A regional farm-machinery dealer wants a six-rotor drone to sell to spraying contractors, and to service in its own workshop. The contractors treat small, wet or terraced fields that a tractor can't enter. One machine must spray liquid and, on other days, spread granules. One person unloads it from a utility truck, sets it up, changes packs and switches between the two jobs, all without tools. It works from rough farm tracks at 0 to 40 °C, in spray mist and fertiliser dust, and is rinsed after use.

The dealer already stocks the battery pack and the bayonet fan tips, so the drone must take both. The pack has 12 cells, 44.4 V and 16 Ah, weighs 4.8 kg and measures 220 × 124 × 76 mm, with a handle that stands out 32 mm at one end.

The maker is a small machining and sheet-metal shop that buys in moulded parts. Tooling must pay for itself within two years, and two people assemble each machine with hand tools.

| Need | Target or limit |
|---|---|
| Yearly volume | 150 |
| Payload | 16 litres of liquid or 16 kg of granules |
| Take-off mass, loaded | at most 45 kg |
| Full lift against take-off weight | at least 1.4 times |
| Loaded hover on one pack | at least 5 minutes |
| Spray rate at 3 bar | at least 4 l/min |
| Treated width, liquid and granules | at least 3 m |
| Span over rotor tips | at most 2.7 m |
| Packed for transport | within 1,350 × 1,350 × 850 mm |
| Clearance under the lowest working part | at least 50 mm |
| Hard landing | twice its weight on one side of the landing gear |
| Works cost | about US$ 5,000 |

## Design

**What 16 litres asks of the lift**

My mass budget is 21.6 kg with the pack. The parts add up to about 24.7 kg, so I size for 41 kg at take-off. Each rotor then carries 41 × 9.81 / 6 = 67 N in hover. I choose rotors that give 105 N at 3,850 rpm, or 630 N in all.

Two cases load the structure. At full thrust, 105 N acts at the end of each arm. In a hard landing, 2 × 41 × 9.81 = 804 N comes up through one skid.

**Rotor size against the truck bed**

Large, slow rotors save current, and the 2.7 m span would allow motors 930 mm from the centre. With the same fold, those arms would pack to about 1,400 mm, over the limit. I put the motors at 825 mm, with blade tips 368 mm from each shaft. Neighbouring tips pass 825 − 736 = 89 mm apart.

The arms must fold. Folded downward, they would put a pod's edge at 610 − 575 − 42 = −7 mm, below the feet. They swing sideways by 110° instead and nest round the body, in about 1,205 × 1,125 mm. The two blades of each rotor fold too, and lie along the arm.

**Battery, tank and body in one stack**

Under the canopy, the pack would need a taller roof, and the cover would come off at every change. I put it in a well on top of the tank, between two shoulders that hold liquid. It slides in from the tail over a ramped sill, under a hook-and-loop strap.

The tank is rotomoulded HDPE with a 3 mm wall. The mould is cheap enough for 150 a year and gives well, shoulders and filler snout in one piece. Hollow ribs vent the shoulders to the filler. Four hangers carry the tank, and a yoke stops it swaying. Their screws go into blind inserts, so no screw hole opens to the liquid.

**A frame that the cost aim can bear**

Two 3 mm plates lie 50 mm apart, with the arm roots clamped between them. Carbon sheet would be stiffer, but the spacing already gives the depth, so the cost aim decides for routed phenolic laminate. Two milled aluminium ring clamps, 46 mm apart, hold each arm. The outer one takes the most, 105 × 675 / 46 = 1.5 kN. The laminate's bending stress between them must be worked out before release.

Wall and canopy are thermoformed ASA, because injection tools of that size wouldn't pay back.

Each skid is one bent 20 × 2 mm aluminium tube in two milled sockets. In the hard landing the ground can push up to 200 mm to the side of a leg's top. Each leg then sees 804 / 2 × 200 mm = 80 N·m, or 173 MPa at the socket's mouth. 6061-T6 yields at about 240 MPa. The bend just below carries the same moment in a thinned wall, and tube already in T6 could crack there, so its wall and heat treatment are still to be settled.

**A fold that isn't a hinge in flight**

Full thrust puts 105 × 0.575 = 60 N·m on the fold. A plain hinge would pass that through a 14 mm tongue and its play. Here a threaded sleeve hooks behind a cone on the tongue and draws two flat faces together, and the 5 mm pin only guides the folding. Root, tongue and sleeve are turned aluminium, and root and tongue are then milled.

An O-ring brakes the sleeve, but alone it could let it shake loose and an arm fold in flight. To unscrew, the sleeve must move outward. So a bicycle's quick-release seat clamp grips the tube right behind it, where the tongue's spigot backs the carbon. Its lever opens by hand, and it slides 43 mm out before the sleeve does. A PVC ring bonded on the tube stops it there, and is cut off when the sleeve's O-ring has to be changed.

The arm is stock carbon tube, 35 × 32 mm. At the tongue's shoulder it sees 58 N·m on 1,270 mm³, or 46 MPa, before the local rise at the pin hole.

**Rotors without gears**

A bought stator and magnet ring sit in our own turned carrier and bell. Hover takes an estimated 125 A at 44.4 V, or 925 W a rotor. At 3,070 rpm that is at most 2.9 N·m, against 3.4 rated. Top speed needs about 4.5 N·m, against 6 peak.

Two 6901 bearings carry the shaft, and a circlip under the lower one passes the thrust to the carrier. A spacer between the inner rings keeps the pressing force off the balls.

Blades are injection moulded in glass-filled nylon. At 900 of each hand a year, two moulds should pay back, and moulded blades match in weight. About 50 mm out from the neck they bend under 8 N·m, which would give 95 MPa in a blade 4.5 mm thick. So they are 8 mm thick at the neck and taper evenly to the tip. The 7 mm left at that place bring it down to 95 × (4.5 / 7)² = 39 MPa.

**Two jobs through one outlet**

A spray boom would need a fold of its own. I hang four nozzles on rods under the side and front motors, where they fold with the arms. The tips are about 300 mm below the arm axes. Four 110-03 tips pass 4.7 l/min at 3 bar, from a 5 l/min diaphragm pump.

The spreader screws onto the tank's M82 outlet, and a thumb screw sets its heading. For spraying, a cap with strainer and suction hose takes its place, at the tank's lowest point.

A 0.2 N·m gear motor turns the 178 mm disc at 1,100 rpm through a 1:1 belt, which gives 10 m/s at the rim. The servo turns the gate 60° through 36 and 76 teeth, so its rated 0.6 N·m becomes 1.3 at the gate. Box, guard, belt cover and disc are printed in PA12. The lid is milled acetal, for its thread.

**Wires inside, liquid outside**

Battery leads rise through the lower plate to a distribution board. Power and signal leads run inside the arm tubes, with slack for the fold. Hoses stay under the body and the tubes, so no liquid enters either, though a leak could still drip on the battery. Both boards should be varnished, and foam gaskets keep dust out of the spreader's box.

At every change of pack, hands are at the plugs while the radio could arm the rotors. So a pull-out key sits in the tail wall above the plugs, and without it the flight controller doesn't arm. The controller is set to read the key only before it arms. In flight it ignores the key, so that neither its loss nor a wet contact can stop the rotors.

Pack, pump, controllers, radio, spray heads, bearings and screws are bought.

**Building and mending it**

1. The lower plate takes its clamps, the board and the wall.
2. The hinged roots go in through the wall, and the upper plate closes on them.
3. Skid sockets, tubes and motor pods follow, then tank, skids and spreader.
4. Canopy, antenna and propellers come last.

For service, the antenna comes off first, with one set screw. Six screws then free the canopy and six more the access plate. The distribution board passes the 168 mm opening under it.

**Check against the brief**

- Volume, 150 a year: the processes suit it, and only the blades need injection moulds. Whether two people can keep up isn't shown; their hours for each machine must be added up.
- Payload: the tank holds an estimated 16.3 litres to the filler's mouth, a thin margin for liquid; to be tested by filling. 16 kg of granules fit only if they weigh at least 0.98 kg/l. Urea, at about 0.75 kg/l, stops at 12 kg: missed.
- Take-off mass: about 41 kg on the summed estimate, 3.1 kg over my budget. The tray and larger tank will use some of the 4 kg left, so it's open until weighed with them.
- Lift: 630 / 402 = 1.6 times, and 1.4 at the full 45 kg. Air at 40 °C is 8% thinner than at 15 °C, which leaves 1.44 and 1.3. The second would miss, and the first is too close for an estimated thrust. To be tested hot; if it falls short, the blades need more pitch.
- Hover: 16 Ah / 125 A = 7.7 minutes, or 6.1 with a fifth held back; to be tested.
- Spray rate: 4.7 l/min by the tips' rating; to be tested, since the pump's 5 l/min leaves little for losses in the hoses.
- Treated width: to be tested for both jobs. The nozzles are about 850 mm apart in the middle and 425 mm further out, so evenness needs a patternator.
- Span: 2,386 mm, met.
- Packed size: about 1,205 × 1,125 × 752 mm, met.
- Clearance: 66 mm under the disc, met.
- Hard landing: the straight tube holds by the sum above, but its bend isn't shown; to be tested.
- Battery and tips: both fit. The well leaves 2 mm a side, less any warp, so the first tanks need gauging.
- Unloading by one person: not shown. It weighs about 20 kg without its pack, is 1.2 m wide and needs grips, which the model lacks.
- Work without tools: missed as long as the fold sleeves can't be drawn tight enough by hand; they need the lever named below. Their clamps, key, strap, collar and thumb screw all turn, open or pull out by hand; to be tested with gloves.
- Mist, dust and rinsing, 0 to 40 °C: missed as long as a leaking hose can drip on the pack and its plugs; the rest is to be tested.
- Cost: not costed, nor is the tooling's payback in two years; both need quotes before release. Laminate plates, one-tube skids, the rotomoulded tank and stock arm tubes serve it.

Some weak spots remain. The fold sleeves are only hand tight. To keep the faces from parting at full thrust, each must pull at least 60 N·m / 21.5 mm = 2.8 kN. At a friction of 0.15 that takes about 23 N·m, more than a hand gives on 51 mm. The sleeve needs a built-in lever, and whether the faces then stay shut must be tested. Bending at the blades' necks reaches about 30 MPa at top speed, and 39 MPa about 50 mm further out. Their 2 kN pull comes on top, so the blades need a fatigue test, and more thickness if they fail. The spacer and the carrier's shoulders need gauging within a 0.02 mm band, or the bearings lose their play. Pulling the battery plugs is the only hard isolation. That means reaching under the rotors, so the design needs a cut-off within safe reach.

The grips, the sleeves' lever and the cut-off must still be designed, and two larger changes with them. The model that follows has none of these yet, and all hold up its release. The larger two are:

1. A tray must catch leaks from the hoses above the pack and lead them clear of its plugs. While the pack rides over its sill, only about 11 mm stay free under the feed hose, and a tray there would keep the hand from the strap. The hoses' route, the tray's fall and its drain have to be worked out together.
2. The tank must take 16 / 0.75 = 21.3 litres of granules as they heap up under the filler. That costs packed height, and liquid then needs a mark at 16 litres. The tank's new shape, its hangers and the pack's place have to be worked out.

design.py (build123d, millimetres) builds the pieces and their assembly, and ends with product, the parts list, where each made piece names the folder of its shop programs. Its other words: bodies: what moves as one, the first standing still; joins: how the copies of a body hold; joints: a tree, each at 0 in the pose drawn; stops: copies that meet at the end of a range; couples: gears, screws, belts and cables; cables: drawn only; order: each copy with the way it comes from, and how far; show: about six seconds of the product at work; carries: the load of its use; yearly: how many are made in a year; spec: the ratings, loads, sizes and flows of such a product; drives: what moves each axis; tools: tool points with their payload; balances: it walks, flies, swims or balances; tolerances: datums, sizes and fits that matter, by piece. Part 1 of 5:

FILE: design.py
"""Six-rotor farm drone, 16 litres, with drop nozzles and a granule spreader. The nose points to -x."""

import functools
import math

from build123d import *


# ---- layout
ARM_Z = 610  # height of the arm axes
MOTOR_R = 825
ARMS = (30, 90, 150, 210, 270, 330)
SIDES = (0, 60, 120, 180, 240, 300)  # the walls between the arms
NOZZLE_ARMS = (90, 150, 210, 270)
LEG_ARMS = (30, 150, 210, 330)
CCW_ARMS = (30, 150, 270)  # rotors that turn anticlockwise, seen from above
CLEAR = {3: 3.4, 4: 4.5, 5: 5.5, 6: 6.6}  # clearance holes
LEAD_IN, SEAT_PRESS, PLASTIC_PRESS = 0.5, 0.015, 0.04  # an aluminium bearing seat grips up to 70 C, and its retaining compound beyond

# ---- body
WALL_FACET, WALL_SIDE = 218, 204  # from the centre to the arm faces and to the sides, at the rim
WALL_Z1, WALL_DRAFT, WALL_R = 644.6, 2, 5
SKIN, FLAT_SKIN = 2, 2.1  # formed sheet stays thicker where it lies flat on the tool
WALL_FLANGE, FLANGE_TAB, ROUTED_R, ARM_HOLE = 12, (42, 22), 6.5, 44  # the flange under the lower plate
PLATE_T, PLATE_GAP, PLATE_INSET = 3, 50, 7
LOWER_Z = ARM_Z - PLATE_GAP / 2 - PLATE_T
WALL_Z0 = LOWER_Z - FLAT_SKIN
UPPER_Z = LOWER_Z + PLATE_T + PLATE_GAP
TOP_Z = UPPER_Z + PLATE_T
POST_R, CANOPY_POST = 191, 10
LEDGE_Z = TOP_Z + CANOPY_POST + FLAT_SKIN
SKIRT_Z, SKIRT_OUT, SKIRT_DRAFT, CANOPY_R = 642, 4, 4, 4
TIER_IN, TIER_Z, TIER_DRAFT = 18, 677, 14
RIDGE = (5, 700)  # x and z of the roof's ridge, its tail edge and its nose edge
ROOF_TAIL, ROOF_NOSE = (171, 685), (-180, 653)
ROOF_HALF_RIDGE, ROOF_HALF_TAIL, ROOF_HALF_NOSE, ROOF_LEAN = 128, 112, 62, 52
PANEL_DEEP, PANEL_BLEND = 4, 3
PANEL = ((-105, 62), (5, 100), (148, 88))  # the sunk panel in the roof: x and half width
RIBS, RIB_X, RIB_STEP, RIB_TOP, RIB_HALF, RIB_H, RIB_LEAN = 4, 46, 27, 8, 68, 2.5, 50  # across the tail half of the panel
SEAL_W, SEAL_T, WASHER_T = 7, 5, 0.5  # closed-cell foam, squeezed by a third on the wall's rim

# ---- skids
SKID_D, SKID_WALL, SKID_BEND = 20, 2, 55
SKID_X, SKID_Y, KNEE_X, KNEE_Z, HIP_Z = 309, 258, 300, 352, 507
ARCH_FOOT, ARCH_TOP, ARCH_Z = 163, 60, 73

# ---- tank
TANK_WALL, TANK_R, SHOULDER_R, TANK_BLEND = 3, 32, 12, 4
TANK_FRONT, TANK_REAR, TANK_HALF, TANK_Z0, TANK_DECK = -184, 186, 132, 240, 450
TANK_CORNER = 248  # the plan's corners are cut along x + y = this
OUTLET_X, SUMP = -42, 64  # the outlet, and half of the flat round it
TANK_WAIST_Z, TANK_CHIN_Z = 326, 395  # where the sides and the front turn inward
HOPPER = (100, 272)  # half width and height of the hopper's knuckle
HOPPER_FRONT, HOPPER_REAR = (-146, 290), (122, 276)
SHOULDER_X0, SHOULDER_X1, SHOULDER_Z0, SHOULDER_Z1, SHOULDER_Y = -108, 106, 482, 525, 84
WELL_HALF, WELL_LEAN = 64, 8  # the battery's well
SILL_X, SILL_W, SILL_HALF, SILL_H, SILL_R, SILL_RAMP = 113, 36, 45, 12, 6, 50  # keeps the strapped battery in; pulled by its handle, it rides up the ramp
SNOUT_X, SNOUT_HALF, SNOUT_TOP, SNOUT_LIP_Z, SNOUT_ROOT = -318, 52, 496, 436, (-184, 360)
DUCT_IN, DUCT_W, DUCT_TOP = 126, 26, 486  # hollow ribs across the battery's front corners vent the shoulders to the filler
DUCT_END_X, DUCT_END_Y, DUCT_LEAN, DUCT_R, DUCT_BLEND = -88, 20, 5, 8, 6  # each ends inside its shoulder and the snout
FILLER, FILLER_TILT = (-266, 474), 20
FILLER_THREAD, FILLER_PITCH, FILLER_BORE, FILLER_H = 60, 2, 50, 28  # M60 x 2 under the cap
CAP_D, CAP_H = 72, 24
OUTLET_THREAD, OUTLET_PITCH, OUTLET_BORE, OUTLET_H = 82, 2, 70, 19  # M82 x 2 in the spreader's collar
GASKET, GASKET_SEAT = (71, 79, 4), 3  # a sponge ring under the neck, which a hand can squeeze
INDEX_Z, INDEX_HOLE, INDEX_LUG = TANK_Z0 - 12, (4.2, 4), 50  # a thumb screw through the collar into the neck sets the spreader's heading
REST_X, REST_Z, REST_D = -17, 380, 88  # the outlet's cap is screwed onto this ring on the far side while the spreader is on
HANGER_X, HANGER_BOLT_Z, HANGER_W, HANGER_T, HANGER_FOOT = (-79, 45), 346, 18, 4, 26
HANGER_SPAN, HANGER_SLOT = 119, 8.6  # a second screw keeps the tank from pitching; its slot lets the tank swell
YOKE_X, YOKE_T, YOKE_BOLT_Y = -35, 3, 12  # the brace from both shoulders to the lower plate; its middle

# ---- propeller
PIVOT_R, BLADE_L, ROOT_R, ROOT_T, FOLDED = 33, 335, 17, 8, 93  # 2 kN at top speed: 12 MPa in the eye, 38 at the edge of its hole
HUB_Z, HUB_EAR, HUB_W, HUB_CAP_T, SLIP_T, SLIP_D = 39.5, 6.5, 2 * ROOT_R, 3, 0.5, 26  # with this ear the hub's screws end flush with the bell's floor
BLADE_Z = HUB_Z + HUB_EAR + SLIP_T + ROOT_T / 2
BUSH, BUSH_HOLE, NECK_L = (6.05, 12, 7.5), 12.2, 23  # a plain bush that floats between the washers
# From the neck to the tip at even steps: leading edge, trailing edge, thickness, height of the edges, pitch
BLADE = (
    (17, -17, 8, 7.8, 0), (18, -23, 7.5, 3.4, 12), (21, -31, 7, 1.5, 19), (23, -35, 6.5, 1, 20.5), (23, -35, 6, 1, 20),
    (22, -34, 5.5, 1, 18), (21, -32, 5.1, 1, 16.5), (19, -29, 4.6, 1, 15), (17.5, -26.5, 4.1, 1, 14), (16, -24, 3.6, 1, 13),
    (14, -21, 3.1, 1, 12), (12, -18, 2.6, 1, 11), (9.5, -15.5, 2.1, 1, 10.5), (4, -12, 1.6, 1, 10),
)
KEEPER_R, KEEPER_T, KEEPER_HALF, KEEPER_TOP, KEEPER_LEG, KEEPER_FOOT, KEEPER_SLOT = 505, 12, 47, 70, 35, -47, 6.5
KEEPER_GRIP, KEEPER_PINCH = 1.5, 2  # how far the foam is squeezed by the tube, and by each edge of a blade
PROP_PCD, PILOT_D, PILOT_H, PIVOT_HOLE = 23, 30, 2.5, 6.1  # the shaft's flange
HUB_BLOCK = PIVOT_R - (ROOT_R + HUB_W / 2 * math.sin(math.radians(FOLDED - 90))) / math.cos(math.radians(FOLDED - 90))  # its corners stop the blades
HUB_TOP = BLADE_Z + ROOT_T / 2 + SLIP_T

# ---- frame inside
CLAMP_R, CLAMP_BOLT_Y, SADDLE_W, SADDLE_T, SADDLE_GAP = (150, 196), 23.5, 58, 10, 0.5
SADDLE_PIN, SADDLE_PIN_Y = (3, 8), 12  # two spring pins fix each saddle to its plate
LARGE_WASHER = {4: (4.3, 12, 1), 5: (5.3, 15, 1)}  # ISO 7093, on the laminate
LEG_R = sum(CLAMP_R) / 2
SOCKET_FLANGE, SOCKET_D, SOCKET_H, SOCKET_CORNER = 8, 27, 40, 5
SKID_TOP, LEG_BOLT_Z = LOWER_Z - SOCKET_FLANGE, LOWER_Z - 25
ACCESS_R, ACCESS_T, ACCESS_BOLT_R, OPENING_R = 99, 2, 92, 84  # the power board passes the opening
POST_AF = 5.5
BOARD_R, BOARD_T, BOARD_POST, BOARD_BOLTS, BOARD_SOCKET_R = 80, 2, 8, [(x, y) for x in (-35, 35) for y in (-61, 61)], 60
BOARD_Z = LOWER_Z + PLATE_T + BOARD_POST
MAIN_PADS, MAIN_HOLE, XT60_PITCH, SIGNAL_R = ((40, -14), (40, 14)), 6, 7.2, 73  # holes for 6 AWG wire and XT60 sockets
SPREADER_PAD, REGULATOR_PAD, MODULE_PAD, METER_PAD, CONTROL_PAD = (20, -66), (21, 65), (24, 36), (13, 73), (-52, 0)
GROMMETS = {"plus": (140, -25), "minus": (140, 25), "spreader": (16, -105), "antenna": (-81, -146), "pump": (20, 105)}
GROMMET_HOLE, SLOT = 12, (26, 12)
MAST_SIDE, MAST_R, MAST_D, MAST_H, MAST_BOLT, BRACKET_T, PUCK = 240, 226, 5, 158, 13, 8, (62, 14)  # the mast sways at 28 Hz, under the 40 to 65 Hz of the rotors in flight
MAST_FLAT, PUCK_HUB = (2, 5), (14, 8)  # set screws on two flats give the compass its heading
MANIFOLD_X, MANIFOLD_BOLT = -120, 21  # under the lower plate: no liquid enters the body or the arms
REGULATOR, REGULATOR_HOLES = (60, 160), 57
KEY_Y, KEY_D, KEY_PITCH, KEY_PAD = 40, 12, 1, (67, 0)  # the arming key's socket in the tail wall, M12 x 1

# ---- arm; x runs outward from the fold's pin
TUBE_D, TUBE_BORE, TUBE_L = 35, 32, 510  # stock carbon tube 35 x 32
FOLD_R, FOLD, PIN_Y, PIN_D, PIN_L, PIN_PRESS = 250, 110, 15, 5, 26, 0.02  # the fold under the sleeve, on an ISO 8734 pin
BARREL_D, WAY_D, KNUCKLE_R, KNUCKLE_FILLET, RELIEF_R, TONGUE_T, FORK_DEEP = 43, 18, 5.5, 2, 7.4, 14, 10
ROOT_END, ROOT_COLLAR, ROOT_BORE, ROOT_BORE_END = -109, -46, 28, -30
WAY_FLARE = (1, 2.5)  # the leads' way passes an XT60 plug, and has no square edge
LOCK_THREAD, LOCK_PITCH, LOCK_FROM, LOCK_TO = 45, 1.5, -20.5, -11  # M45 x 1.5 on the root
FLANGE_X, ROOT_FLANGE = -23, (49, 3)
CONE_X = 14.5  # the sleeve's lip pulls on this 45 degree cone of the tongue
SLEEVE_RING, RING_GROOVE, RING_X = (34.5, 1.5), (37.5, 2), 20.7  # an O-ring in the lip grips the tube, and brakes the sleeve
TONGUE_SHOULDER, SPIGOT_L, SPIGOT_BORE = 19, 40, 25  # bonded in the tube
TUBE_PIN, TONGUE_PIN_X, POD_PIN_X = (4, 5), 45, -77  # a flush spring pin at each end of the tube sets the motor upright
SLEEVE_D, SLEEVE_MOUTH, SLEEVE_END, SLEEVE_TRAVEL = 51, -22, 23.5, 42
CATCH_D, CATCH_W, CATCH_TRAVEL = 41, 15, SLEEVE_TRAVEL + 1  # clamped behind the sleeve, which can't unscrew without moving outward
CATCH_STOP = (TUBE_D + 0.1, 38, 3)  # a ring on the tube that ends the catch's way; it stays clear of the hose
HOSE_D, FEED_D, HOSE_TIES = 6, 8, (115, 390)  # push-in hoses; those to the nozzles are tied under the tubes
STOP_POST = (FOLD_R + ROOT_END - POST_AF / 2, 15.7)

# ---- pod and motor; z from the arm's axis
POD_D, POD_Z0, POD_Z1, POD_WALL, POD_DECK, COVER_T = 84, -21, 3, 2.5, 3, 3
SOCKET_END, SOCKET_ROOT, SOCKET_OD, POD_BORE = -91, -43, 41, TUBE_D + 0.1
TUBE_STOP = FOLD_R + TONGUE_SHOULDER + TUBE_L - MOTOR_R
LUG_Y, LUG_HALF, LUG_BOLTS, LUG_BOLT_Y, LUG_SEAT, POD_FILLET = 28, 7, (-84, -70), 23.5, 8, 6.5  # the clamp's lug
SLIT, SLIT_R, SLIT_END = 1.5, 20, (-70, 35.5)
NECK_WAY = (WAY_D, -8.5)  # diameter and height
COVER_BOLT_R, COVER_BOSS_R = 36.5, 4.5
MOTOR_BOLTS, CARRIER_PILOT, PHASE_HOLE = 25, 28, (31, 12)
CARRIER_STEP, STATOR_BORE, STATOR_D, STATOR_Z, STATOR_H, SLOTS, POLES = 47, 44, 74, 10.5, 18, 36, 42
BEARING_6901, BEARING_688, BEARING_Z = (12, 24, 6), (8, 16, 5), (4, 26)  # ball bearings 6901 C3 and 688
BELL_Z0, BELL_FLOOR, BELL_TOP, BELL_SEAT, BELL_BORE, MAGNET_Z, MAGNET_H, AIR_GAP, VENT = 4, 33, 36, 39, 81, 10, 19, 0.5, (27, 13)  # the bell's inside and its vents
CIRCLIP_GROOVE = (11.5, 1.1)  # for a DIN 471 circlip 12 x 1
SPACER_BORE, SPACER_D, SPACER_COLLAR, SPACER_CHAMFER = 12.1, 15, (20.5, 4), 0.3  # between the inner rings of the 6901 bearings
SPACER_BAND = 0.02  # on its length and between the carrier's shoulders, so that the bearings keep some play
ESC, ESC_BOLT_Y, PHASE_SOCKETS, PHASE_SOCKET_Z = (32, 56, 13), 14, (0, 6, -6), 5  # the controller in the pod

# ---- drop nozzle; z down from the pod's cover
ROD_LEAN, FOOT_D, FOOT_FLANGE, FOOT_BOSS, FOOT_L = 5, 38, 5, 19, 58
ROD_D, ROD_BORE, ROD_L, ROD_THREAD, ROD_PITCH, ROD_END = 14, 7, 118, 12, 1, 7  # bore and M12 x 1 ends
ROD_SEAL = (7, 11.8, 1.25)  # a flat seal under the rod's lower end, squeezed by a fifth
VALVE_L, NOZZLE_L = 66, 33

# ---- spreader; about the disc's shaft
BOX_L, BOX_W, BOX_Z0, BOX_Z1, BOX_WALL, BOX_FLOOR, LID_T = 166, 88, 145, 218, 2.5, 3, 3
BOX_BOLTS = [(x, y) for x in (-77, 77) for y in (-38, 38)]
FOAM_T, LID_GAP, LID_POST, SERVO_FOAM, SHAFT_SEAL = 2, 1.4, 6, 1.5, (8, 14, 4)  # gaskets and a lip seal keep the dust from bearing, servo and board
GUARD_D, GUARD_T, GUARD_RIM_Z, APRON_Z, APRON_T = 187, 3, 128, 102, 1.5
APRON_D = GUARD_D + 0.5
COLLAR_D, COLLAR_TOP, COLLAR_SEAT = 87.5, TANK_Z0 - 7, TANK_Z0 - OUTLET_H
DISC_D, DISC_Z, DISC_T, VANES, VANE_H, DISC_HUB, DISC_BOLT_Z, DISC_GRIP = 178, 66, 3, 6, 11, 18, 88, 15
DISH_R, DISH_RISE = 21, 15  # the dish throws upward, from above the skids' arches
PORT_R0, PORT_R1, PORT_ANGLE, GATE_OPEN = 14, 34, 56, 60
MODULE, GATE_TEETH, PINION_TEETH, GATE_T, GATE_Z, GATE_PIVOT, BACKLASH = 1, 76, 36, 4, 140.7, 22, 0.3
SERVO_X, SERVO_Z, SERVO_PLAY = -MODULE * (GATE_TEETH + PINION_TEETH) / 2, 159, 0.3
DRAIN_D, DRAINS = 6, (35, 145, 180, 215, 325)  # dust falls out from under the gate's teeth
BELT_SPAN, BELT_SLIDE, GEARBOX_Z, CASE_Z, PULLEY_Z = 60, 1.4, 124, 102, 120.5  # the disc's drive
CASE_BOLTS = [(-15.5, 0), (28, -14), (28, 14), (84, 0)]
SPINDLE_Z1, STIRRER_Z, STIRRER_L, LOW_BEARING_Z, HIGH_BEARING_Z, CROSS_HOLE = 258, 252, 60, 96, 141, 2.98
DRIVER, DRIVER_X, DRIVER_BOLTS, DRIVER_Z, DRIVER_T = (36, 62), -60, [(x, y) for x in (-13.5, 13.5) for y in (-26.5, 26.5)], 210, 1.6  # the spreader's board
GLAND, DRIVER_INLET, DRIVER_SERVO, DRIVER_MOTOR = (-60, 194), (0, 24), (-14, 14), (-12.5, -17.8)

# ---- on the tank
BATTERY, HANDLE = (220, 124, 76), (32, 96, 12, 56)  # the handle's reach, width, bar and height
STRAP_X, STRAP_W, STRAP_T, STRAP_BOLT = 10, 38, 1.5, 18
PUMP_X, PUMP_BOLTS = -15, [(x, y) for x in (-68, 64) for y in (-11, 11)]  # on the far side
METER_X, METER_Z, METER_BOLTS = 5, 449, 20

# ---- catalogue units
PLANETARY_GEAR_MOTOR_D = 36  # gearbox diameter
PLANETARY_GEAR_MOTOR_MOTOR = 35.8  # motor diameter
PLANETARY_GEAR_MOTOR_GEAR = 26.5  # gearbox length, longer with each stage
PLANETARY_GEAR_MOTOR_CAN = 57  # motor length behind it
PLANETARY_GEAR_MOTOR_ENC = 0  # encoder's length behind the motor, without its plug; 0 without one
PLANETARY_GEAR_MOTOR_SHAFT = 8  # shaft diameter
PLANETARY_GEAR_MOTOR_FLAT = 7  # shaft thickness at the flat
PLANETARY_GEAR_MOTOR_CUT = 15  # length of the flat
PLANETARY_GEAR_MOTOR_E = 20  # shaft length from the front face
PLANETARY_GEAR_MOTOR_BOSS = 22  # centring boss diameter
PLANETARY_GEAR_MOTOR_BH = 2.5  # centring boss height
PLANETARY_GEAR_MOTOR_PCD = 28  # bolt circle
PLANETARY_GEAR_MOTOR_N = 4  # tapped holes
PLANETARY_GEAR_MOTOR_MS = 3  # thread of the holes
PLANETARY_GEAR_MOTOR_DEEP = 7  # depth of the holes
HOBBY_SERVO_CL = 40.4  # case length
HOBBY_SERVO_W = 20  # case width
HOBBY_SERVO_EARS = 54.5  # length over the ears
HOBBY_SERVO_ET = 2.5  # ear thickness
HOBBY_SERVO_HX = 49.5  # pitch of the ear holes along the case
HOBBY_SERVO_HY = 10  # pitch of the ear holes across the case; 0 if one hole an ear
HOBBY_SERVO_HOLE = 4.4  # ear hole
HOBBY_SERVO_UP = 10  # case top above the ears' underside
HOBBY_SERVO_DOWN = 26.7  # case bottom below the ears' underside
HOBBY_SERVO_AX = 10.1  # output's axis from the nearer end of the case
HOBBY_SERVO_BOSS = 13  # collar round the output, diameter
HOBBY_SERVO_BH = 1.6  # collar's height
HOBBY_SERVO_GEAR = 10  # second round cover beside the collar, diameter
HOBBY_SERVO_SPLINE = 5.9  # output spline's outer diameter
HOBBY_SERVO_TEETH = 25  # spline teeth
HOBBY_SERVO_SH = 3.8  # spline's height above the collar
HOBBY_SERVO_SCREW = 3  # horn screw's thread
HOBBY_SERVO_WIRE = 1.3  # width of one wire in the flat lead
TIMING_PULLEY_TEETH = 20  # teeth
TIMING_PULLEY_OD = 12.22  # diameter over the teeth
TIMING_PULLEY_DEPTH = 0.75  # groove depth
TIMING_PULLEY_TOP = 1.3  # groove width at the mouth
TIMING_PULLEY_BOT = 1.12  # groove width at the bottom
TIMING_PULLEY_ROUND = 0.5  # groove corner radius
TIMING_PULLEY_FACE = 7  # width between the flanges
TIMING_PULLEY_FD = 16  # flange diameter
TIMING_PULLEY_FT = 1  # flange thickness
TIMING_PULLEY_HUB = 16  # hub diameter
TIMING_PULLEY_HUBL = 7  # hub length
TIMING_PULLEY_L = 16  # length overall
TIMING_PULLEY_BORE = 8  # bore, H8
TIMING_PULLEY_KEYW = 0  # keyway width, 0 if none
TIMING_PULLEY_KEYH = 0  # keyway depth in the hub, 0 if none
TIMING_PULLEY_SCREW = 3  # set screw thread
TIMING_PULLEY_SCREWL = 3  # set screw length
TIMING_PULLEY_SOCKET = 1.5  # hexagon key across flats
TIMING_BELT_PITCH = 2  # tooth pitch
TIMING_BELT_W = 6  # belt width
TIMING_BELT_TEETH = 80  # teeth in the whole loop
TIMING_BELT_BACK = 0.376  # back of the belt, outside the pitch line
TIMING_BELT_PLD = 0.254  # land between the teeth, inside the pitch line
TIMING_BELT_TOOTH = [[0.216, 0.706], [0.481, 0.471], [0.68, 0]]  # half a tooth's outline: along the belt from its middle, depth below the land
TIMING_BELT_N1 = 20  # teeth of pulley 1
TIMING_BELT_N2 = 20  # teeth of pulley 2
TIMING_BELT_C = BELT_SPAN  # distance between the pulleys' axes
TIMING_BELT_GAP = 0  # gap between the ends of an open belt, in the lower run; 0 for an endless belt
EXTERNAL_CIRCLIP_T = 1  # ring thickness
EXTERNAL_CIRCLIP_LUG = 3.3  # height of the lugs, across the ring
EXTERNAL_CIRCLIP_B = 1.8  # ring's width opposite the gap
EXTERNAL_CIRCLIP_HOLE = 1.7  # plier holes
EXTERNAL_CIRCLIP_WIDE = 3.4  # width of a lug, along the ring
EXTERNAL_CIRCLIP_GROOVE = 11.5  # groove diameter
EXTERNAL_CIRCLIP_GAP = 3.3  # gap between the lugs, fitted
CABLE_GLAND_D = 12  # entry thread, major diameter
CABLE_GLAND_TL = 8  # length of the entry thread, from the hexagon
CABLE_GLAND_RING = 1  # sealing ring under the hexagon, squeezed
CABLE_GLAND_S = 15  # spanner size of body and dome nut
CABLE_GLAND_H = 21  # height above the panel, tightened
CABLE_GLAND_HEX = 5  # top of the body's hexagon above the panel
CABLE_GLAND_NECK = 12.4  # neck inside the dome nut
CABLE_GLAND_SEAL = 9.8  # outside of the seal
CABLE_GLAND_CMAX = 7  # thickest cable
CABLE_GLAND_NS = 18  # spanner size of the locknut
CABLE_GLAND_NT = 5  # thickness of the locknut
CABLE_GLAND_PANEL = 2  # panel between sealing ring and locknut, as drawn


def turned(angle, x, y=0):
    """The point x, y turned about the vertical axis."""
    c, s = math.cos(math.radians(angle)), math.sin(math.radians(angle))
    return (x * c - y * s, x * s + y * c)


def leaning(angle, distance, z, lean):
    """A facet that looks toward angle, lies at distance from the centre at height z, and leans inward by lean."""
    return Plane((*turned(angle, distance), z), z_dir=(*turned(angle, math.cos(math.radians(lean))), math.sin(math.radians(lean))))


def side_facets(points, y=False):
    """Facets through an anticlockwise run of (x, z) points, or of (y, z) points on both sides of the middle."""
    runs = [(a, (b[1] - a[1], a[0] - b[0])) for a, b in zip(points, points[1:])]
    if y:
        return [Plane((0, s * a[0], a[1]), z_dir=(0, s * n[0], n[1])) for a, n in runs for s in (1, -1)]
    return [Plane((a[0], 0, a[1]), z_dir=(n[0], 0, n[1])) for a, n in runs]


def level(z, up=1):
    return Plane((0, 0, z), z_dir=(0, 0, up))


def flat_face(z, up, inset):
    return level(z, up).offset(SKIN - FLAT_SKIN if inset else 0)


def faceted(facets, radius=0, inset=0):
    """The body behind all the facets, with edges of that radius; inset gives the same body a wall's thickness smaller."""
    with BuildPart() as body:
        Box(2000, 2000, 2000)
        for facet in facets:
            split(bisect_by=facet.offset(-(radius or inset)), keep=Keep.BOTTOM)
        if radius:
            offset(amount=radius - inset, kind=Kind.ARC)
    return body.part


def creases(shape):
    """The edges at which two faces meet at an angle."""
    sides = {}
    for face in shape.faces():
        for edge in face.edges():
            sides.setdefault(edge, []).append(face)
    return [edge for edge, faces in sides.items() if faces[0].normal_at(edge @ 0.5).get_angle(faces[-1].normal_at(edge @ 0.5)) > 8]


def pear(r0, r1, apart):
    """A circle, a smaller one along +y, and the tangents between them."""
    angle = math.degrees(math.asin((r0 - r1) / apart))
    (x0, y0), (x1, y1) = turned(angle, r0), turned(angle, r1)
    with BuildSketch() as outline:
        with BuildLine():
            ThreePointArc((-x0, y0), (0, -r0), (x0, y0))
            Line((x0, y0), (x1, apart + y1))
            ThreePointArc((x1, apart + y1), (0, apart + r1), (-x1, apart + y1))
            Line((-x1, apart + y1), (-x0, y0))
        make_face()
    return outline.sketch


def wall_facets(out, z, lean):
    return [leaning(a, WALL_FACET + out, z, lean) for a in ARMS] + [leaning(a, WALL_SIDE + out, z, lean) for a in SIDES]


def body_outline(inset, radius):
    """The body's twelve-sided plan, inset from the rim."""
    facet, side = WALL_FACET - inset, WALL_SIDE - inset
    half = 2 * side - facet * math.sqrt(3)
    with BuildSketch() as plan:
        Polygon(*[turned(a, facet, s * half) for a in ARMS for s in (-1, 1)], align=None)
        fillet(plan.vertices(), radius)
    return plan.sketch


# ---------------------------------------------------------------- covers


@functools.cache
def canopy_body(inset):
    """Skirt, tier and roof with its sunk and ribbed panel."""
    floor = level(SKIRT_Z - 20, -1)
    nose = side_facets([(RIDGE[0], RIDGE[1]), ROOF_NOSE])[0]
    tail = side_facets([ROOF_TAIL, RIDGE])[0]
    corners = [(ROOF_NOSE[0], ROOF_HALF_NOSE, ROOF_NOSE[1]), (RIDGE[0], ROOF_HALF_RIDGE, RIDGE[1]), (ROOF_TAIL[0], ROOF_HALF_TAIL, ROOF_TAIL[1])]
    flanks = []
    for s in (1, -1):
        for a, b in zip(corners, corners[1:]):
            along = Vector(b[0] - a[0], s * (b[1] - a[1]), b[2] - a[2])
            down = Vector(0, s * math.sin(math.radians(ROOF_LEAN)), -math.cos(math.radians(ROOF_LEAN)))
            flanks.append(Plane((a[0], s * a[1], a[2]), z_dir=along.cross(down) * s))
    rim = [(x, s * half) for s, run in ((-1, PANEL), (1, PANEL[::-1])) for x, half in run]
    banks = [Plane((*a, RIDGE[1]), z_dir=Vector(b[1] - a[1], a[0] - b[0], 0).normalized() * 2 - Vector(0, 0, 1)) for a, b in zip(rim, rim[1:] + rim[:1])]
    with BuildPart() as panel:
        add(faceted(banks + [level(RIDGE[1] + 10), floor], inset=-inset))
        add(faceted([nose, tail], inset=PANEL_DEEP + inset), mode=Mode.SUBTRACT)
    with BuildPart() as body:
        add(faceted(wall_facets(SKIRT_OUT, LEDGE_Z, SKIRT_DRAFT) + [flat_face(LEDGE_Z, 1, inset), floor], CANOPY_R, inset))
        add(faceted(wall_facets(-TIER_IN, LEDGE_Z, TIER_DRAFT) + [level(TIER_Z), nose.offset(-PANEL_DEEP - 2), floor.offset(-5)], CANOPY_R, inset))
        add(faceted(wall_facets(-TIER_IN - 3, LEDGE_Z, TIER_DRAFT) + flanks + [nose, tail, floor.offset(-8)], CANOPY_R, inset))
        add(panel.part, mode=Mode.SUBTRACT)
        if not inset:
            on_roof = lambda p: p.X < ROOF_TAIL[0] - 10 and p.Z > ROOF_NOSE[1] + 15 and abs(p.Y) < PANEL[1][1] + 1 and min(abs(slope.to_local_coords(p).Z) for slope in (nose, tail)) < 0.5
            fillet([edge for edge in creases(body.part) if on_roof(edge @ 0.5)], PANEL_BLEND)
        crest = tail.offset(RIB_H - PANEL_DEEP)
        for x in (RIB_X + k * RIB_STEP for k in range(RIBS)):
            z = crest.origin.Z - (x - crest.origin.X) * crest.z_dir.X / crest.z_dir.Z
            sides = [leaning(a, reach, z, RIB_LEAN) for a, reach in ((0, x + RIB_TOP / 2), (90, RIB_HALF), (180, RIB_TOP / 2 - x), (270, RIB_HALF))]
            add(faceted(sides + [crest, level(z - 3 * CANOPY_R, -1)], CANOPY_R, inset))
    return body.part


def make_canopy():
    with BuildPart() as canopy:
        add(canopy_body(0))
        add(canopy_body(SKIN), mode=Mode.SUBTRACT)
        split(bisect_by=Plane.XY.offset(SKIRT_Z))
        with Locations((0, 0, LEDGE_Z)), PolarLocations(POST_R, len(SIDES)):
            Cylinder(CLEAR[3] / 2, 4 * SKIN, mode=Mode.SUBTRACT)
    return canopy.part


@functools.cache
def wall_body(inset):
    return faceted(wall_facets(0, WALL_Z1, -WALL_DRAFT) + [flat_face(WALL_Z0, -1, inset), level(WALL_Z1 + 20)], WALL_R, inset)


def make_side_wall():
    """A formed tub whose floor is routed out to a flange."""
    with BuildPart() as wall:
        add(wall_body(0))
        add(wall_body(SKIN), mode=Mode.SUBTRACT)
        split(bisect_by=Plane.XY.offset(WALL_Z1), keep=Keep.BOTTOM)
        with BuildSketch(Plane.XY.offset(WALL_Z0)):
            add(floor_opening())
            with Locations(*FLANGE_HOLES):
                Circle(CLEAR[3] / 2)
        extrude(amount=FLAT_SKIN, mode=Mode.SUBTRACT)
        with BuildSketch(*[Plane((*turned(a, WALL_FACET), ARM_Z), z_dir=(*turned(a, 1), 0)) for a in ARMS]):
            Circle(ARM_HOLE / 2)
        extrude(amount=-3 * SKIN, mode=Mode.SUBTRACT)
        with Locations(KEY_AT):
            Cylinder(KEY_D / 2 + 0.15, 4 * SKIN, mode=Mode.SUBTRACT)
    return wall.part


# ---------------------------------------------------------------- tank


@functools.cache
def tank_body(inset):
    """Hopper, two shoulders with the battery's well between them, the sill behind it, the filler's snout, and an air duct from it to each shoulder."""
    profile = [(TANK_FRONT, TANK_DECK), (TANK_FRONT, TANK_CHIN_Z), HOPPER_FRONT, (OUTLET_X - SUMP, TANK_Z0), (OUTLET_X + SUMP, TANK_Z0), HOPPER_REAR, (TANK_REAR, TANK_WAIST_Z), (TANK_REAR, TANK_DECK)]
    section = [(SUMP, TANK_Z0), HOPPER, (TANK_HALF, TANK_WAIST_Z), (TANK_HALF, TANK_DECK)]
    corners = [leaning(a, TANK_CORNER / math.sqrt(2), 0, 0) for a in (45, 135, 225, 315)]
    ends = side_facets([(SHOULDER_X0 + 30, SHOULDER_Z1), (SHOULDER_X0, TANK_DECK)]) + side_facets([(SHOULDER_X1, TANK_DECK), (SHOULDER_X1 - 30, SHOULDER_Z1)])
    ends += [leaning(0, SHOULDER_X1 - 8, 0, 0), leaning(180, -SHOULDER_X0 - 8, 0, 0), level(SHOULDER_Z1), level(TANK_DECK - 2 * TANK_R, -1)]
    shoulder = side_facets([(TANK_HALF, TANK_DECK), (TANK_HALF, SHOULDER_Z0), (SHOULDER_Y, SHOULDER_Z1)], y=True)
    pad = leaning(180, -FILLER[0], FILLER[1], 90 - FILLER_TILT)
    snout = side_facets([(SNOUT_X, SNOUT_TOP), (SNOUT_X, SNOUT_LIP_Z), SNOUT_ROOT]) + [pad, level(SNOUT_TOP), level(SNOUT_ROOT[1] - 10, -1)]
    snout += [leaning(90, SNOUT_HALF, 0, 0), leaning(270, SNOUT_HALF, 0, 0), leaning(0, SHOULDER_X0 - 5, TANK_DECK, 20)]
    sill = [leaning(a, reach, TANK_DECK, WELL_LEAN) for a, reach in ((0, SILL_X + SILL_W), (90, SILL_HALF), (270, SILL_HALF))]
    sill += [leaning(180, -SILL_X, TANK_DECK, SILL_RAMP), level(TANK_DECK + SILL_H), level(TANK_DECK - TANK_R, -1)]
    duct = ((0, DUCT_END_X), (135, DUCT_IN + DUCT_W), (270, -DUCT_END_Y), (315, -DUCT_IN))
    with BuildPart() as body:
        add(faceted(snout, SHOULDER_R, inset))
        for s in (1, -1):
            add(faceted([leaning(s * a, reach, TANK_DECK, DUCT_LEAN) for a, reach in duct] + [level(DUCT_TOP), level(TANK_DECK - TANK_R, -1)], DUCT_R, inset))
            add(faceted(shoulder + ends + [leaning(s * 270, -WELL_HALF, TANK_DECK, WELL_LEAN)], SHOULDER_R, inset))
        fillet(creases(body.part), DUCT_BLEND + inset)
        add(faceted(side_facets(profile) + side_facets(section, y=True) + corners + [level(TANK_DECK)], TANK_R, inset))
        add(faceted(sill, SILL_R, inset))
        fillet(creases(body.part), TANK_BLEND + inset)
    return body.part


def make_tank():
    with BuildPart() as tank:
        add(tank_body(0))
        add(tank_body(TANK_WALL), mode=Mode.SUBTRACT)
        for place, d in tank_holes():
            with Locations(place):
                Cylinder(d / 2, 2 * TANK_WALL + 2, mode=Mode.SUBTRACT)
    return tank.part


# ---------------------------------------------------------------- landing gear


def skid_corners():
    """Corners of the centre line of the skid on the +y side, from socket to socket."""
    x, y = turned(LEG_ARMS[0], LEG_R)
    low = SKID_D / 2
    half = [(x, y, SKID_TOP), (x, y, HIP_Z), (KNEE_X, SKID_Y, KNEE_Z), (SKID_X, SKID_Y, low), (ARCH_FOOT, SKID_Y, low), (ARCH_TOP, SKID_Y, ARCH_Z)]
    return half + [(-x, y, z) for x, y, z in reversed(half)]


def make_skid():
    corners = skid_corners()
    with BuildPart() as skid:
        with BuildLine() as path:
            FilletPolyline(*corners, radius=SKID_BEND)
        with BuildSketch(Plane(corners[0])):
            Circle(SKID_D / 2)
            Circle(SKID_D / 2 - SKID_WALL, mode=Mode.SUBTRACT)
        sweep(path=path.line)
        with Locations(*[Rot(0, 0, a) * Location((LEG_R, 0, LEG_BOLT_Z), (90, 0, 0)) for a in LEG_ARMS[:2]]):
            Cylinder(CLEAR[5] / 2, 2 * SKID_D, mode=Mode.SUBTRACT)
    return skid.part


# ---------------------------------------------------------------- propeller


def blade_stations():
    step = (BLADE_L - NECK_L) / (len(BLADE) - 1)
    return [(NECK_L + k * step, *row) for k, row in enumerate(BLADE)]


def blade_section(x, lead, trail, thick, edge, pitch):
    """A cambered aerofoil with blunt edges, sheared to its pitch so that it leaves the mould straight."""
    slope, chord = math.tan(math.radians(pitch)), (0, 0.06, 0.16, 0.33, 0.55, 0.78, 1)
    fullness = (0, 0.5, 0.82, 1, 0.87, 0.5, 0)
    top = [(x, y := lead + (trail - lead) * u, y * slope + edge / 2 + (thick - edge) * 0.8 * f) for u, f in zip(chord, fullness)]
    under = [(x, y := lead + (trail - lead) * u, y * slope - edge / 2 - (thick - edge) * 0.2 * f) for u, f in zip(chord, fullness)]
    return Face(Wire([Edge.make_spline(top, parameters=list(chord)), Edge.make_line(top[-1], under[-1]), Edge.make_spline(under[::-1], parameters=[1 - u for u in chord[::-1]]), Edge.make_line(under[0], top[0])]))


@functools.cache
def make_blade_ccw():
    with BuildPart() as blade:
        loft([blade_section(*station) for station in blade_stations()])
        with BuildSketch():
            Circle(ROOT_R)
            Rectangle(NECK_L, 2 * ROOT_R, align=(Align.MIN, Align.CENTER))
            Circle(BUSH_HOLE / 2, mode=Mode.SUBTRACT)
        extrude(amount=ROOT_T / 2, both=True)
    return blade.part


def make_blade_cw():
    with BuildPart() as blade:
        add(mirror(make_blade_ccw(), Plane.XZ, mode=Mode.PRIVATE))
    return blade.part


def keeper_outline():
    """Seen along the arm: a block with a slot that pinches each blade tip by its edges, on two legs that clip round the tube."""
    reach = MOTOR_R - KEEPER_R - KEEPER_T / 2
    lead, trail, *_, pitch = min(blade_stations(), key=lambda row: abs(row[0] - reach))[1:]
    apart = PIVOT_R + reach / math.tan(math.radians(FOLDED))
    mouth = TUBE_D / 2 - 4
    half = [(mouth, 0), (mouth, KEEPER_FOOT), (KEEPER_LEG - 3, KEEPER_FOOT), (KEEPER_LEG + 2, 2), (KEEPER_HALF, 14), (KEEPER_HALF, KEEPER_TOP)]
    with BuildSketch() as keeper:
        Polygon(*half, *[(-y, z) for y, z in reversed(half)], align=None)
        fillet([v for v in keeper.vertices() if abs(v.Y) > 1], 6)
        Circle(TUBE_D / 2 - KEEPER_GRIP, mode=Mode.SUBTRACT)
        for s in (1, -1):
            with Locations(Location((s * apart, BLADE_Z + 0.3), pitch)), Locations(((lead + trail) / 2, 0)):
                SlotOverall(lead - trail - 2 * KEEPER_PINCH, KEEPER_SLOT, mode=Mode.SUBTRACT)
    return keeper.sketch


def make_keeper():
    with BuildPart() as keeper:
        extrude(keeper_outline(), amount=KEEPER_T / 2, both=True)
    return keeper.part


def hopper_face(z0, z1, y0, y1, x):
    """A place in the middle of a slanted face of the tank on the +y side, its z pointing outward."""
    return Location(Plane((x, (y0 + y1) / 2, (z0 + z1) / 2), x_dir=(1, 0, 0), z_dir=(0, z1 - z0, y0 - y1)))


FILLER_AT = Pos(FILLER[0], 0, FILLER[1]) * Rot(0, -FILLER_TILT, 0)
OUTLET_AT = Pos(OUTLET_X, 0, TANK_Z0) * Rot(180, 0, 0)
PUMP_AT = hopper_face(HOPPER[1], TANK_WAIST_Z, HOPPER[0], TANK_HALF, PUMP_X)
REST_AT = Pos(REST_X, TANK_HALF, REST_Z) * Rot(-90, 0, 0)
METER_AT = Pos(METER_X, TANK_HALF, METER_Z) * Rot(-90, 0, 0)
HANGER_SEATS = [Pos(x, s * TANK_HALF, HANGER_BOLT_Z + up) * Rot(-90 * s, 0, 0) for up in (0, HANGER_SPAN) for s in (-1, 1) for x in HANGER_X]
SHOULDER_SLOPE = math.atan2(SHOULDER_Z1 - SHOULDER_Z0, TANK_HALF - SHOULDER_Y)
SHOULDER_SEAT = (TANK_HALF - STRAP_BOLT * math.cos(SHOULDER_SLOPE), SHOULDER_Z0 + STRAP_BOLT * math.sin(SHOULDER_SLOPE))
STRAP_SEATS, YOKE_SEATS = ([Pos(x, s * SHOULDER_SEAT[0], SHOULDER_SEAT[1]) * Rot(-s * math.degrees(SHOULDER_SLOPE), 0, 0) for s in (-1, 1)] for x in (STRAP_X, YOKE_X))
SMALL_SEATS = [PUMP_AT * Pos(x, y, 0) for x, y in PUMP_BOLTS] + [METER_AT * Pos(0, s * METER_BOLTS, 0) for s in (-1, 1)] + STRAP_SEATS
INSERT = {6: (15, 22, 11), 4: (11, 16, 10)}  # blind M6 and M4 inserts in spin-welded bosses: body, flange and length
INSERT_FLANGE, DRAIN_HOLE, NECK_SPIGOT, NECK_FLANGE, NECK_THREAD_FROM = 2, 12, 2.5, 3, 6


def tank_holes():
    return [(FILLER_AT, FILLER_BORE + 2 * NECK_SPIGOT), (OUTLET_AT, OUTLET_BORE + 2 * NECK_SPIGOT)] + [(p, INSERT[6][0]) for p in HANGER_SEATS + YOKE_SEATS] + [(p, INSERT[4][0]) for p in SMALL_SEATS]


def lathe(profile, axis=Axis.Z):
    """A turned piece from its half section: (radius, length) corners."""
    with BuildPart() as piece:
        with BuildSketch(Plane.XZ if axis == Axis.Z else Plane.XY) as section:
            Polygon(*[(r, z) if axis == Axis.Z else (z, r) for r, z in profile], align=None)
        revolve(section.sketch, axis)
    return piece.part


def neck_profile(thread, bore, flange, height):
    """Outside, inside and spigot of a threaded neck that is spin-welded on the tank."""
    r, c, spigot = thread / 2, 1.5, bore / 2 + NECK_SPIGOT - 0.1
    inside = [(bore / 2, height), (bore / 2, -TANK_WALL)]
    return [(flange / 2, 0), (flange / 2, NECK_FLANGE), (r - c, NECK_FLANGE), (r - c, NECK_THREAD_FROM), (r, NECK_THREAD_FROM), (r, height - c), (r - c, height)], inside, [(spigot, -TANK_WALL), (spigot, 0)]


FILLER_PROFILE = neck_profile(FILLER_THREAD, FILLER_BORE, FILLER_THREAD + 10, FILLER_H)
NECK_H = OUTLET_H - GASKET_SEAT
OUTLET_PROFILE = neck_profile(OUTLET_THREAD, OUTLET_BORE, OUTLET_THREAD + 14, NECK_H)
REST_PROFILE = neck_profile(OUTLET_THREAD, OUTLET_BORE, REST_D, NECK_H)[0], [(OUTLET_BORE / 2, NECK_H), (OUTLET_BORE / 2, 0)], []
INDEX_MOUTH = (0, -OUTLET_THREAD / 2, TANK_Z0 - INDEX_Z)


def make_filler_neck():
    return lathe(sum(FILLER_PROFILE, []))


def make_outlet_neck():
    """Takes the spreader, or for spraying the outlet's cap. The spin welder stops it with its index hole toward the far side."""
    with BuildPart() as neck:
        add(lathe(sum(OUTLET_PROFILE, [])))
        with Locations(Location(INDEX_MOUTH, (90, 0, 0))):
            Hole(INDEX_HOLE[0] / 2, INDEX_HOLE[1])
    return neck.part


def make_cap_rest():
    """Welded on the closed wall, it keeps the parked cap and its strainer clean."""
    return lathe(sum(REST_PROFILE, []))


def make_hanger():
    """A strip that lies on the tank's side; its foot turns inward under the lower plate."""
    high, t = LOWER_Z - HANGER_BOLT_Z, HANGER_T
    with BuildPart() as hanger:
        with BuildSketch(Plane.YZ) as side:
            Polygon((0, -HANGER_W / 2), (t, -HANGER_W / 2), (t, high), (t - HANGER_FOOT, high), (t - HANGER_FOOT, high - t), (0, high - t), align=None)
            fillet([v for v in side.vertices() if (round(v.X), round(v.Y)) == (t, high)], 2 * t)
            fillet([v for v in side.vertices() if (round(v.X), round(v.Y)) == (0, high - t)], t)
        extrude(amount=HANGER_W / 2, both=True)
        fillet(hanger.edges().filter_by(Axis.Y).group_by(Axis.Z)[0] + hanger.edges().filter_by(Axis.Z).group_by(Axis.Y)[0], 4)
        with BuildSketch(Plane.XZ):
            Circle(CLEAR[6] / 2)
            with Locations((0, HANGER_SPAN)):
                SlotOverall(HANGER_SLOT, CLEAR[6], rotation=90)
        extrude(amount=-t, mode=Mode.SUBTRACT)
        with Locations((0, HANGER_HOLE, high)):
            Cylinder(CLEAR[5] / 2, 4 * t, mode=Mode.SUBTRACT)
    return hanger.part


def make_yoke():
    """Two struts from the tank's shoulders that meet under the lower plate, so that the tank can't sway on its hangers."""
    c, s = math.cos(SHOULDER_SLOPE), math.sin(SHOULDER_SLOPE)
    end = (YOKE_HALF + (YOKE_LEG + HANGER_W / 2) * c, -YOKE_T - (YOKE_LEG + HANGER_W / 2) * s)
    half = [(YOKE_HALF, -YOKE_T), end, (end[0] + YOKE_T * s, end[1] + YOKE_T * c), (YOKE_HALF + YOKE_T * math.tan(SHOULDER_SLOPE / 2), 0)]
    with BuildPart() as yoke:
        with BuildSketch(Plane.YZ) as front:
            Polygon(*half, *[(-y, z) for y, z in reversed(half)], align=None)
            for z, radius in ((0, 2 * YOKE_T), (-YOKE_T, YOKE_T)):
                fillet([v for v in front.vertices() if abs(v.Y - z) < 0.01 and abs(v.X) > YOKE_HALF - 0.01], radius)
        extrude(amount=HANGER_W / 2, both=True)
        fillet([edge for edge in yoke.edges() if abs(edge.length - YOKE_T) < 0.01], 4)
        with Locations(*[Pos(-YOKE_X, 0, -LOWER_Z) * seat for seat in YOKE_SEATS]):
            Hole(CLEAR[6] / 2, 3 * YOKE_T)
        with Locations((0, -YOKE_BOLT_Y), (0, YOKE_BOLT_Y)):
            Hole(CLEAR[4] / 2, YOKE_T)
    return yoke.part


YOKE_LEG = (LOWER_Z - YOKE_T - SHOULDER_SEAT[1] - INSERT_FLANGE * math.cos(SHOULDER_SLOPE)) / math.sin(SHOULDER_SLOPE)  # from the bend to the screw
YOKE_HALF = SHOULDER_SEAT[0] + INSERT_FLANGE * math.sin(SHOULDER_SLOPE) - YOKE_LEG * math.cos(SHOULDER_SLOPE)
YOKE_BOLTS = [(YOKE_X, s * YOKE_BOLT_Y) for s in (-1, 1)]
HANGER_HOLE = HANGER_T - HANGER_FOOT + 8
HANGER_Y = TANK_HALF + INSERT_FLANGE
HANGER_BOLTS = [(x, s * (HANGER_Y + HANGER_HOLE)) for s in (-1, 1) for x in HANGER_X]

# ---------------------------------------------------------------- centre frame

CLAMP_BOLTS = [turned(a, r, s * CLAMP_BOLT_Y) for a in ARMS for r in CLAMP_R for s in (-1, 1)]
SADDLE_PINS = [turned(a, r, s * SADDLE_PIN_Y) for a in ARMS for r in CLAMP_R for s in (-1, 1)]
POSTS = [turned(a, POST_R) for a in SIDES]
STOP_POSTS = [turned(a, *STOP_POST) for a in ARMS]
RETAINERS = [turned(a, CLAMP_R[0]) for a in ARMS]
ACCESS_BOLTS = [turned(a, ACCESS_BOLT_R) for a in SIDES]
BRACKET_BOLT = turned(MAST_SIDE, POST_R, MAST_BOLT)
FLANGE_HOLES = POSTS + [BRACKET_BOLT]
MANIFOLD_BOLTS = [(MANIFOLD_X + s * MANIFOLD_BOLT, 0) for s in (-1, 1)]
REGULATOR_BOLTS = [turned(REGULATOR[0], REGULATOR[1], s * REGULATOR_HOLES / 2) for s in (-1, 1)]
LOWER_HOLES = {SADDLE_PIN[0]: SADDLE_PINS, CLEAR[3]: FLANGE_HOLES + STOP_POSTS + BOARD_BOLTS + MANIFOLD_BOLTS + REGULATOR_BOLTS, CLEAR[4]: CLAMP_BOLTS + YOKE_BOLTS, CLEAR[5]: HANGER_BOLTS,
               GROMMET_HOLE: [*GROMMETS.values()]}
UPPER_HOLES = {SADDLE_PIN[0]: SADDLE_PINS, CLEAR[3]: POSTS + STOP_POSTS + RETAINERS, CLEAR[4]: CLAMP_BOLTS, 4.2: ACCESS_BOLTS}
ACCESS_HOLES = {CLEAR[3]: ACCESS_BOLTS}

def floor_opening():
    with BuildSketch() as opening:
        add(body_outline(WALL_FLANGE, ROUTED_R))
        with PolarLocations(WALL_SIDE - WALL_FLANGE, len(SIDES)):
            RectangleRounded(FLANGE_TAB[1], FLANGE_TAB[0], 4, mode=Mode.SUBTRACT)
        fillet([v for v in opening.vertices() if any(math.dist((v.X, v.Y), turned(a, WALL_SIDE - WALL_FLANGE, s * FLANGE_TAB[0] / 2)) < 0.1 for a in SIDES for s in (-1, 1))], ROUTED_R)
    return opening.sketch


def lower_plate_outline():
    return body_outline(PLATE_INSET, 6)


def upper_plate_outline():
    with BuildSketch() as plate:
        add(body_outline(PLATE_INSET, 6))
        Circle(OPENING_R, mode=Mode.SUBTRACT)
        with PolarLocations(162, len(SIDES)):
            SlotOverall(2 * SLOT[0], 2 * SLOT[1], rotation=90, mode=Mode.SUBTRACT)
    return plate.sketch


def access_plate_outline():
    with BuildSketch() as plate:
        RegularPolygon(ACCESS_R, 12, major_radius=False, rotation=15)
        fillet(plate.vertices(), 10)
        with PolarLocations(BOARD_SOCKET_R, len(ARMS), ARMS[0]):
            SlotOverall(*SLOT, rotation=90, mode=Mode.SUBTRACT)
    return plate.sketch


def plate(outline, holes, thickness):
    with BuildPart() as piece:
        with BuildSketch():
            add(outline)
            for d, places in holes.items():
                with Locations(*places):
                    Circle(d / 2, mode=Mode.SUBTRACT)
        extrude(amount=thickness)
    return piece.part


def make_lower_plate():
    return plate(lower_plate_outline(), LOWER_HOLES, PLATE_T)


def make_upper_plate():
    return plate(upper_plate_outline(), UPPER_HOLES, PLATE_T)


def make_access_plate():
    return plate(access_plate_outline(), ACCESS_HOLES, ACCESS_T)


def seal_outline():
    with BuildSketch() as seal:
        add(body_outline(0, WALL_R))
        add(body_outline(SEAL_W, 2), mode=Mode.SUBTRACT)
    return seal.sketch


def make_rim_seal():
    return plate(seal_outline(), {}, SEAL_T)


SADDLE_PIN_HOLE = SADDLE_PIN[1] - PLATE_T + 2


def saddle_outline():
    with BuildSketch() as saddle:
        with Locations((0, SADDLE_GAP / 2)):
            Rectangle(SADDLE_W, (PLATE_GAP - SADDLE_GAP) / 2, align=(Align.CENTER, Align.MIN))
        Circle(TUBE_D / 2, mode=Mode.SUBTRACT)
        chamfer([v for v in saddle.vertices() if abs(v.X) > SADDLE_W / 2 - 1], LEAD_IN)
    return saddle.sketch


def make_saddle():
    """Half of a ring clamp; the arm runs along z, and the plate lies on its +y face."""
    with BuildPart() as saddle:
        extrude(saddle_outline(), amount=SADDLE_T / 2, both=True)
        chamfer(saddle.edges().filter_by(GeomType.CIRCLE), LEAD_IN)
        for x, size in ((-CLAMP_BOLT_Y, 4), (0, 3), (CLAMP_BOLT_Y, 4)):
            with Locations((x, 0, 0)):
                Cylinder(CLEAR[size] / 2, 2 * PLATE_GAP, rotation=(90, 0, 0), mode=Mode.SUBTRACT)
        with Locations(*[Location((s * SADDLE_PIN_Y, PLATE_GAP / 2, 0), (90, 0, 0)) for s in (-1, 1)]):
            Hole(SADDLE_PIN[0] / 2, SADDLE_PIN_HOLE)
    return saddle.part


SOCKET_L = CLAMP_R[1] - CLAMP_R[0] + 2 * SOCKET_CORNER + 1
SOCKET_BORE = SKID_D + 0.2
SOCKET_BOLTS = [(r - LEG_R, s * CLAMP_BOLT_Y) for r in CLAMP_R for s in (-1, 1)]


def socket_outline():
    with BuildSketch() as flange:
        RectangleRounded(SOCKET_L, SADDLE_W, SOCKET_CORNER)
    return flange.sketch


def make_leg_socket():
    """Tapped for an arm's four clamp screws; z runs down from the lower plate. The cross bolt lies along y."""
    with BuildPart() as socket:
        extrude(socket_outline(), amount=SOCKET_FLANGE)
        Cylinder(SOCKET_D / 2, SOCKET_H, align=(Align.CENTER, Align.CENTER, Align.MIN))
        with Locations((0, 0, SOCKET_H)):
            Hole(SOCKET_BORE / 2, SOCKET_H - SOCKET_FLANGE)
        chamfer(socket.edges().group_by(Axis.Z)[-1], LEAD_IN)
        with Locations(*SOCKET_BOLTS):
            Cylinder(4 / 2, 2 * SOCKET_H, mode=Mode.SUBTRACT)
        with Locations((0, 0, LOWER_Z - LEG_BOLT_Z)):
            Cylinder(CLEAR[5] / 2, 2 * SOCKET_D, rotation=(90, 0, 0), mode=Mode.SUBTRACT)
    return socket.part


def bracket_outline():
    with BuildSketch() as bracket:
        Polygon((POST_R - 7, -8), (MAST_R + 8, -8), (MAST_R + 8, 8), (POST_R + 7, MAST_BOLT + 7), (POST_R - 7, MAST_BOLT + 7), align=None)
        fillet(bracket.vertices(), 4)
    return bracket.sketch


BRACKET_HOLES = {CLEAR[3]: [(POST_R, 0), (POST_R, MAST_BOLT)], MAST_D: [(MAST_R, 0)]}


def make_mast_bracket():
    with BuildPart() as bracket:
        add(plate(bracket_outline(), BRACKET_HOLES, BRACKET_T))
        with Locations(Location((MAST_R, 0, BRACKET_T / 2), (0, 90, 0))):
            Cylinder(3 / 2, 2 * MAST_D, align=(Align.CENTER, Align.CENTER, Align.MIN), mode=Mode.SUBTRACT)
    return bracket.part


def stud_end(thread, pitch, length, z, way):
    """Half section of a threaded end that stands on a shoulder at z, from its relief to its chamfer."""
    r, root = thread / 2, thread / 2 - 0.7 * pitch
    return [(root, z), (root, z + way * 1.5), (r, z + way * 1.5), (r, z + way * (length - 0.7 * pitch)), (root, z + way * length)]


MAST_END_R, MAST_FLATS = MAST_D / 2 - 0.025, (-BRACKET_T / 2, MAST_H - PUCK_HUB[1] / 2)
MAST_FOOT = [(MAST_END_R - LEAD_IN, -BRACKET_T), (MAST_END_R, LEAD_IN - BRACKET_T), (MAST_END_R, 0), (MAST_D / 2, LEAD_IN)]
MAST_HEAD = [(MAST_END_R - LEAD_IN, MAST_H), (MAST_END_R, MAST_H - LEAD_IN), (MAST_END_R, MAST_H - PUCK_HUB[1]), (MAST_D / 2, MAST_H - PUCK_HUB[1] - LEAD_IN)]


def make_mast():
    """Its foot is bonded in the bracket; the antenna slips onto its head."""
    with BuildPart() as mast:
        add(lathe([(0, -BRACKET_T), *MAST_FOOT, *MAST_HEAD[::-1], (0, MAST_H)]))
        with Locations(*[(MAST_FLAT[0], 0, z) for z in MAST_FLATS]):
            Box(MAST_D, MAST_D, MAST_FLAT[1], align=(Align.MIN, Align.CENTER, Align.CENTER), mode=Mode.SUBTRACT)
    return mast.part


def board_outline():
    with BuildSketch() as board:
        RegularPolygon(BOARD_R, 12, major_radius=False, rotation=15)
    return board.sketch


def make_power_board():
    pins = [turned(a, BOARD_SOCKET_R, s * XT60_PITCH / 2) for a in ARMS for s in (-1, 1)]
    return plate(board_outline(), {3.2: BOARD_BOLTS, 4.5: pins, MAIN_HOLE: MAIN_PADS}, BOARD_T)


# ---------------------------------------------------------------- arm fold


def knuckle_plan(way, knuckle):
    """Plan of one half of the fold, the root (way -1) or the arm (way 1), with its knuckle round the pin or its relief for the other's.
    The butt faces meet when the arm is open, the bevels when it is folded."""
    far = BARREL_D
    with BuildSketch() as plan:
        Polygon((0, -far), (0, PIN_Y), (way * far * math.tan(math.radians(FOLD / 2)), PIN_Y + far), (way * 3 * far, PIN_Y + far), (way * 3 * far, -far), align=None)
        with Locations((0, PIN_Y)):
            Circle(KNUCKLE_R if knuckle else RELIEF_R, mode=Mode.ADD if knuckle else Mode.SUBTRACT)
        if knuckle:
            fillet([v for v in plan.vertices() if abs(math.dist((v.X, v.Y), (0, PIN_Y)) - KNUCKLE_R) < 0.01 and way * v.X > -0.01], KNUCKLE_FILLET)
    return plan.sketch


def funnel(bore):
    """How far the point of a drill of that size leads into the leads' way."""
    return (bore - WAY_D) / 2 / math.tan(math.radians(59))


LOCK_RELIEF, FLARE_R = LOCK_THREAD - 1.5 * LOCK_PITCH, WAY_D / 2 + WAY_FLARE[0]
ROOT_OUTSIDE = [(TUBE_D / 2 - LEAD_IN, ROOT_END), (TUBE_D / 2, ROOT_END + LEAD_IN), (TUBE_D / 2, ROOT_COLLAR), (BARREL_D / 2, ROOT_COLLAR), (BARREL_D / 2, FLANGE_X - ROOT_FLANGE[1]), (ROOT_FLANGE[0] / 2, FLANGE_X - ROOT_FLANGE[1]),
                (ROOT_FLANGE[0] / 2, FLANGE_X), (LOCK_RELIEF / 2, FLANGE_X), (LOCK_RELIEF / 2, LOCK_FROM), (LOCK_THREAD / 2, LOCK_FROM), (LOCK_THREAD / 2, LOCK_TO), (BARREL_D / 2, LOCK_TO + 1), (BARREL_D / 2, KNUCKLE_R)]
ROOT_INSIDE = [(FLARE_R, KNUCKLE_R), (FLARE_R, 0), (WAY_D / 2, -WAY_FLARE[1]), (WAY_D / 2, ROOT_BORE_END + funnel(SPIGOT_BORE)), (SPIGOT_BORE / 2, ROOT_BORE_END),
               (ROOT_BORE / 2, ROOT_BORE_END), (ROOT_BORE / 2, ROOT_END + LEAD_IN), (ROOT_BORE / 2 + LEAD_IN, ROOT_END)]
FORK_W = TONGUE_T + 0.2
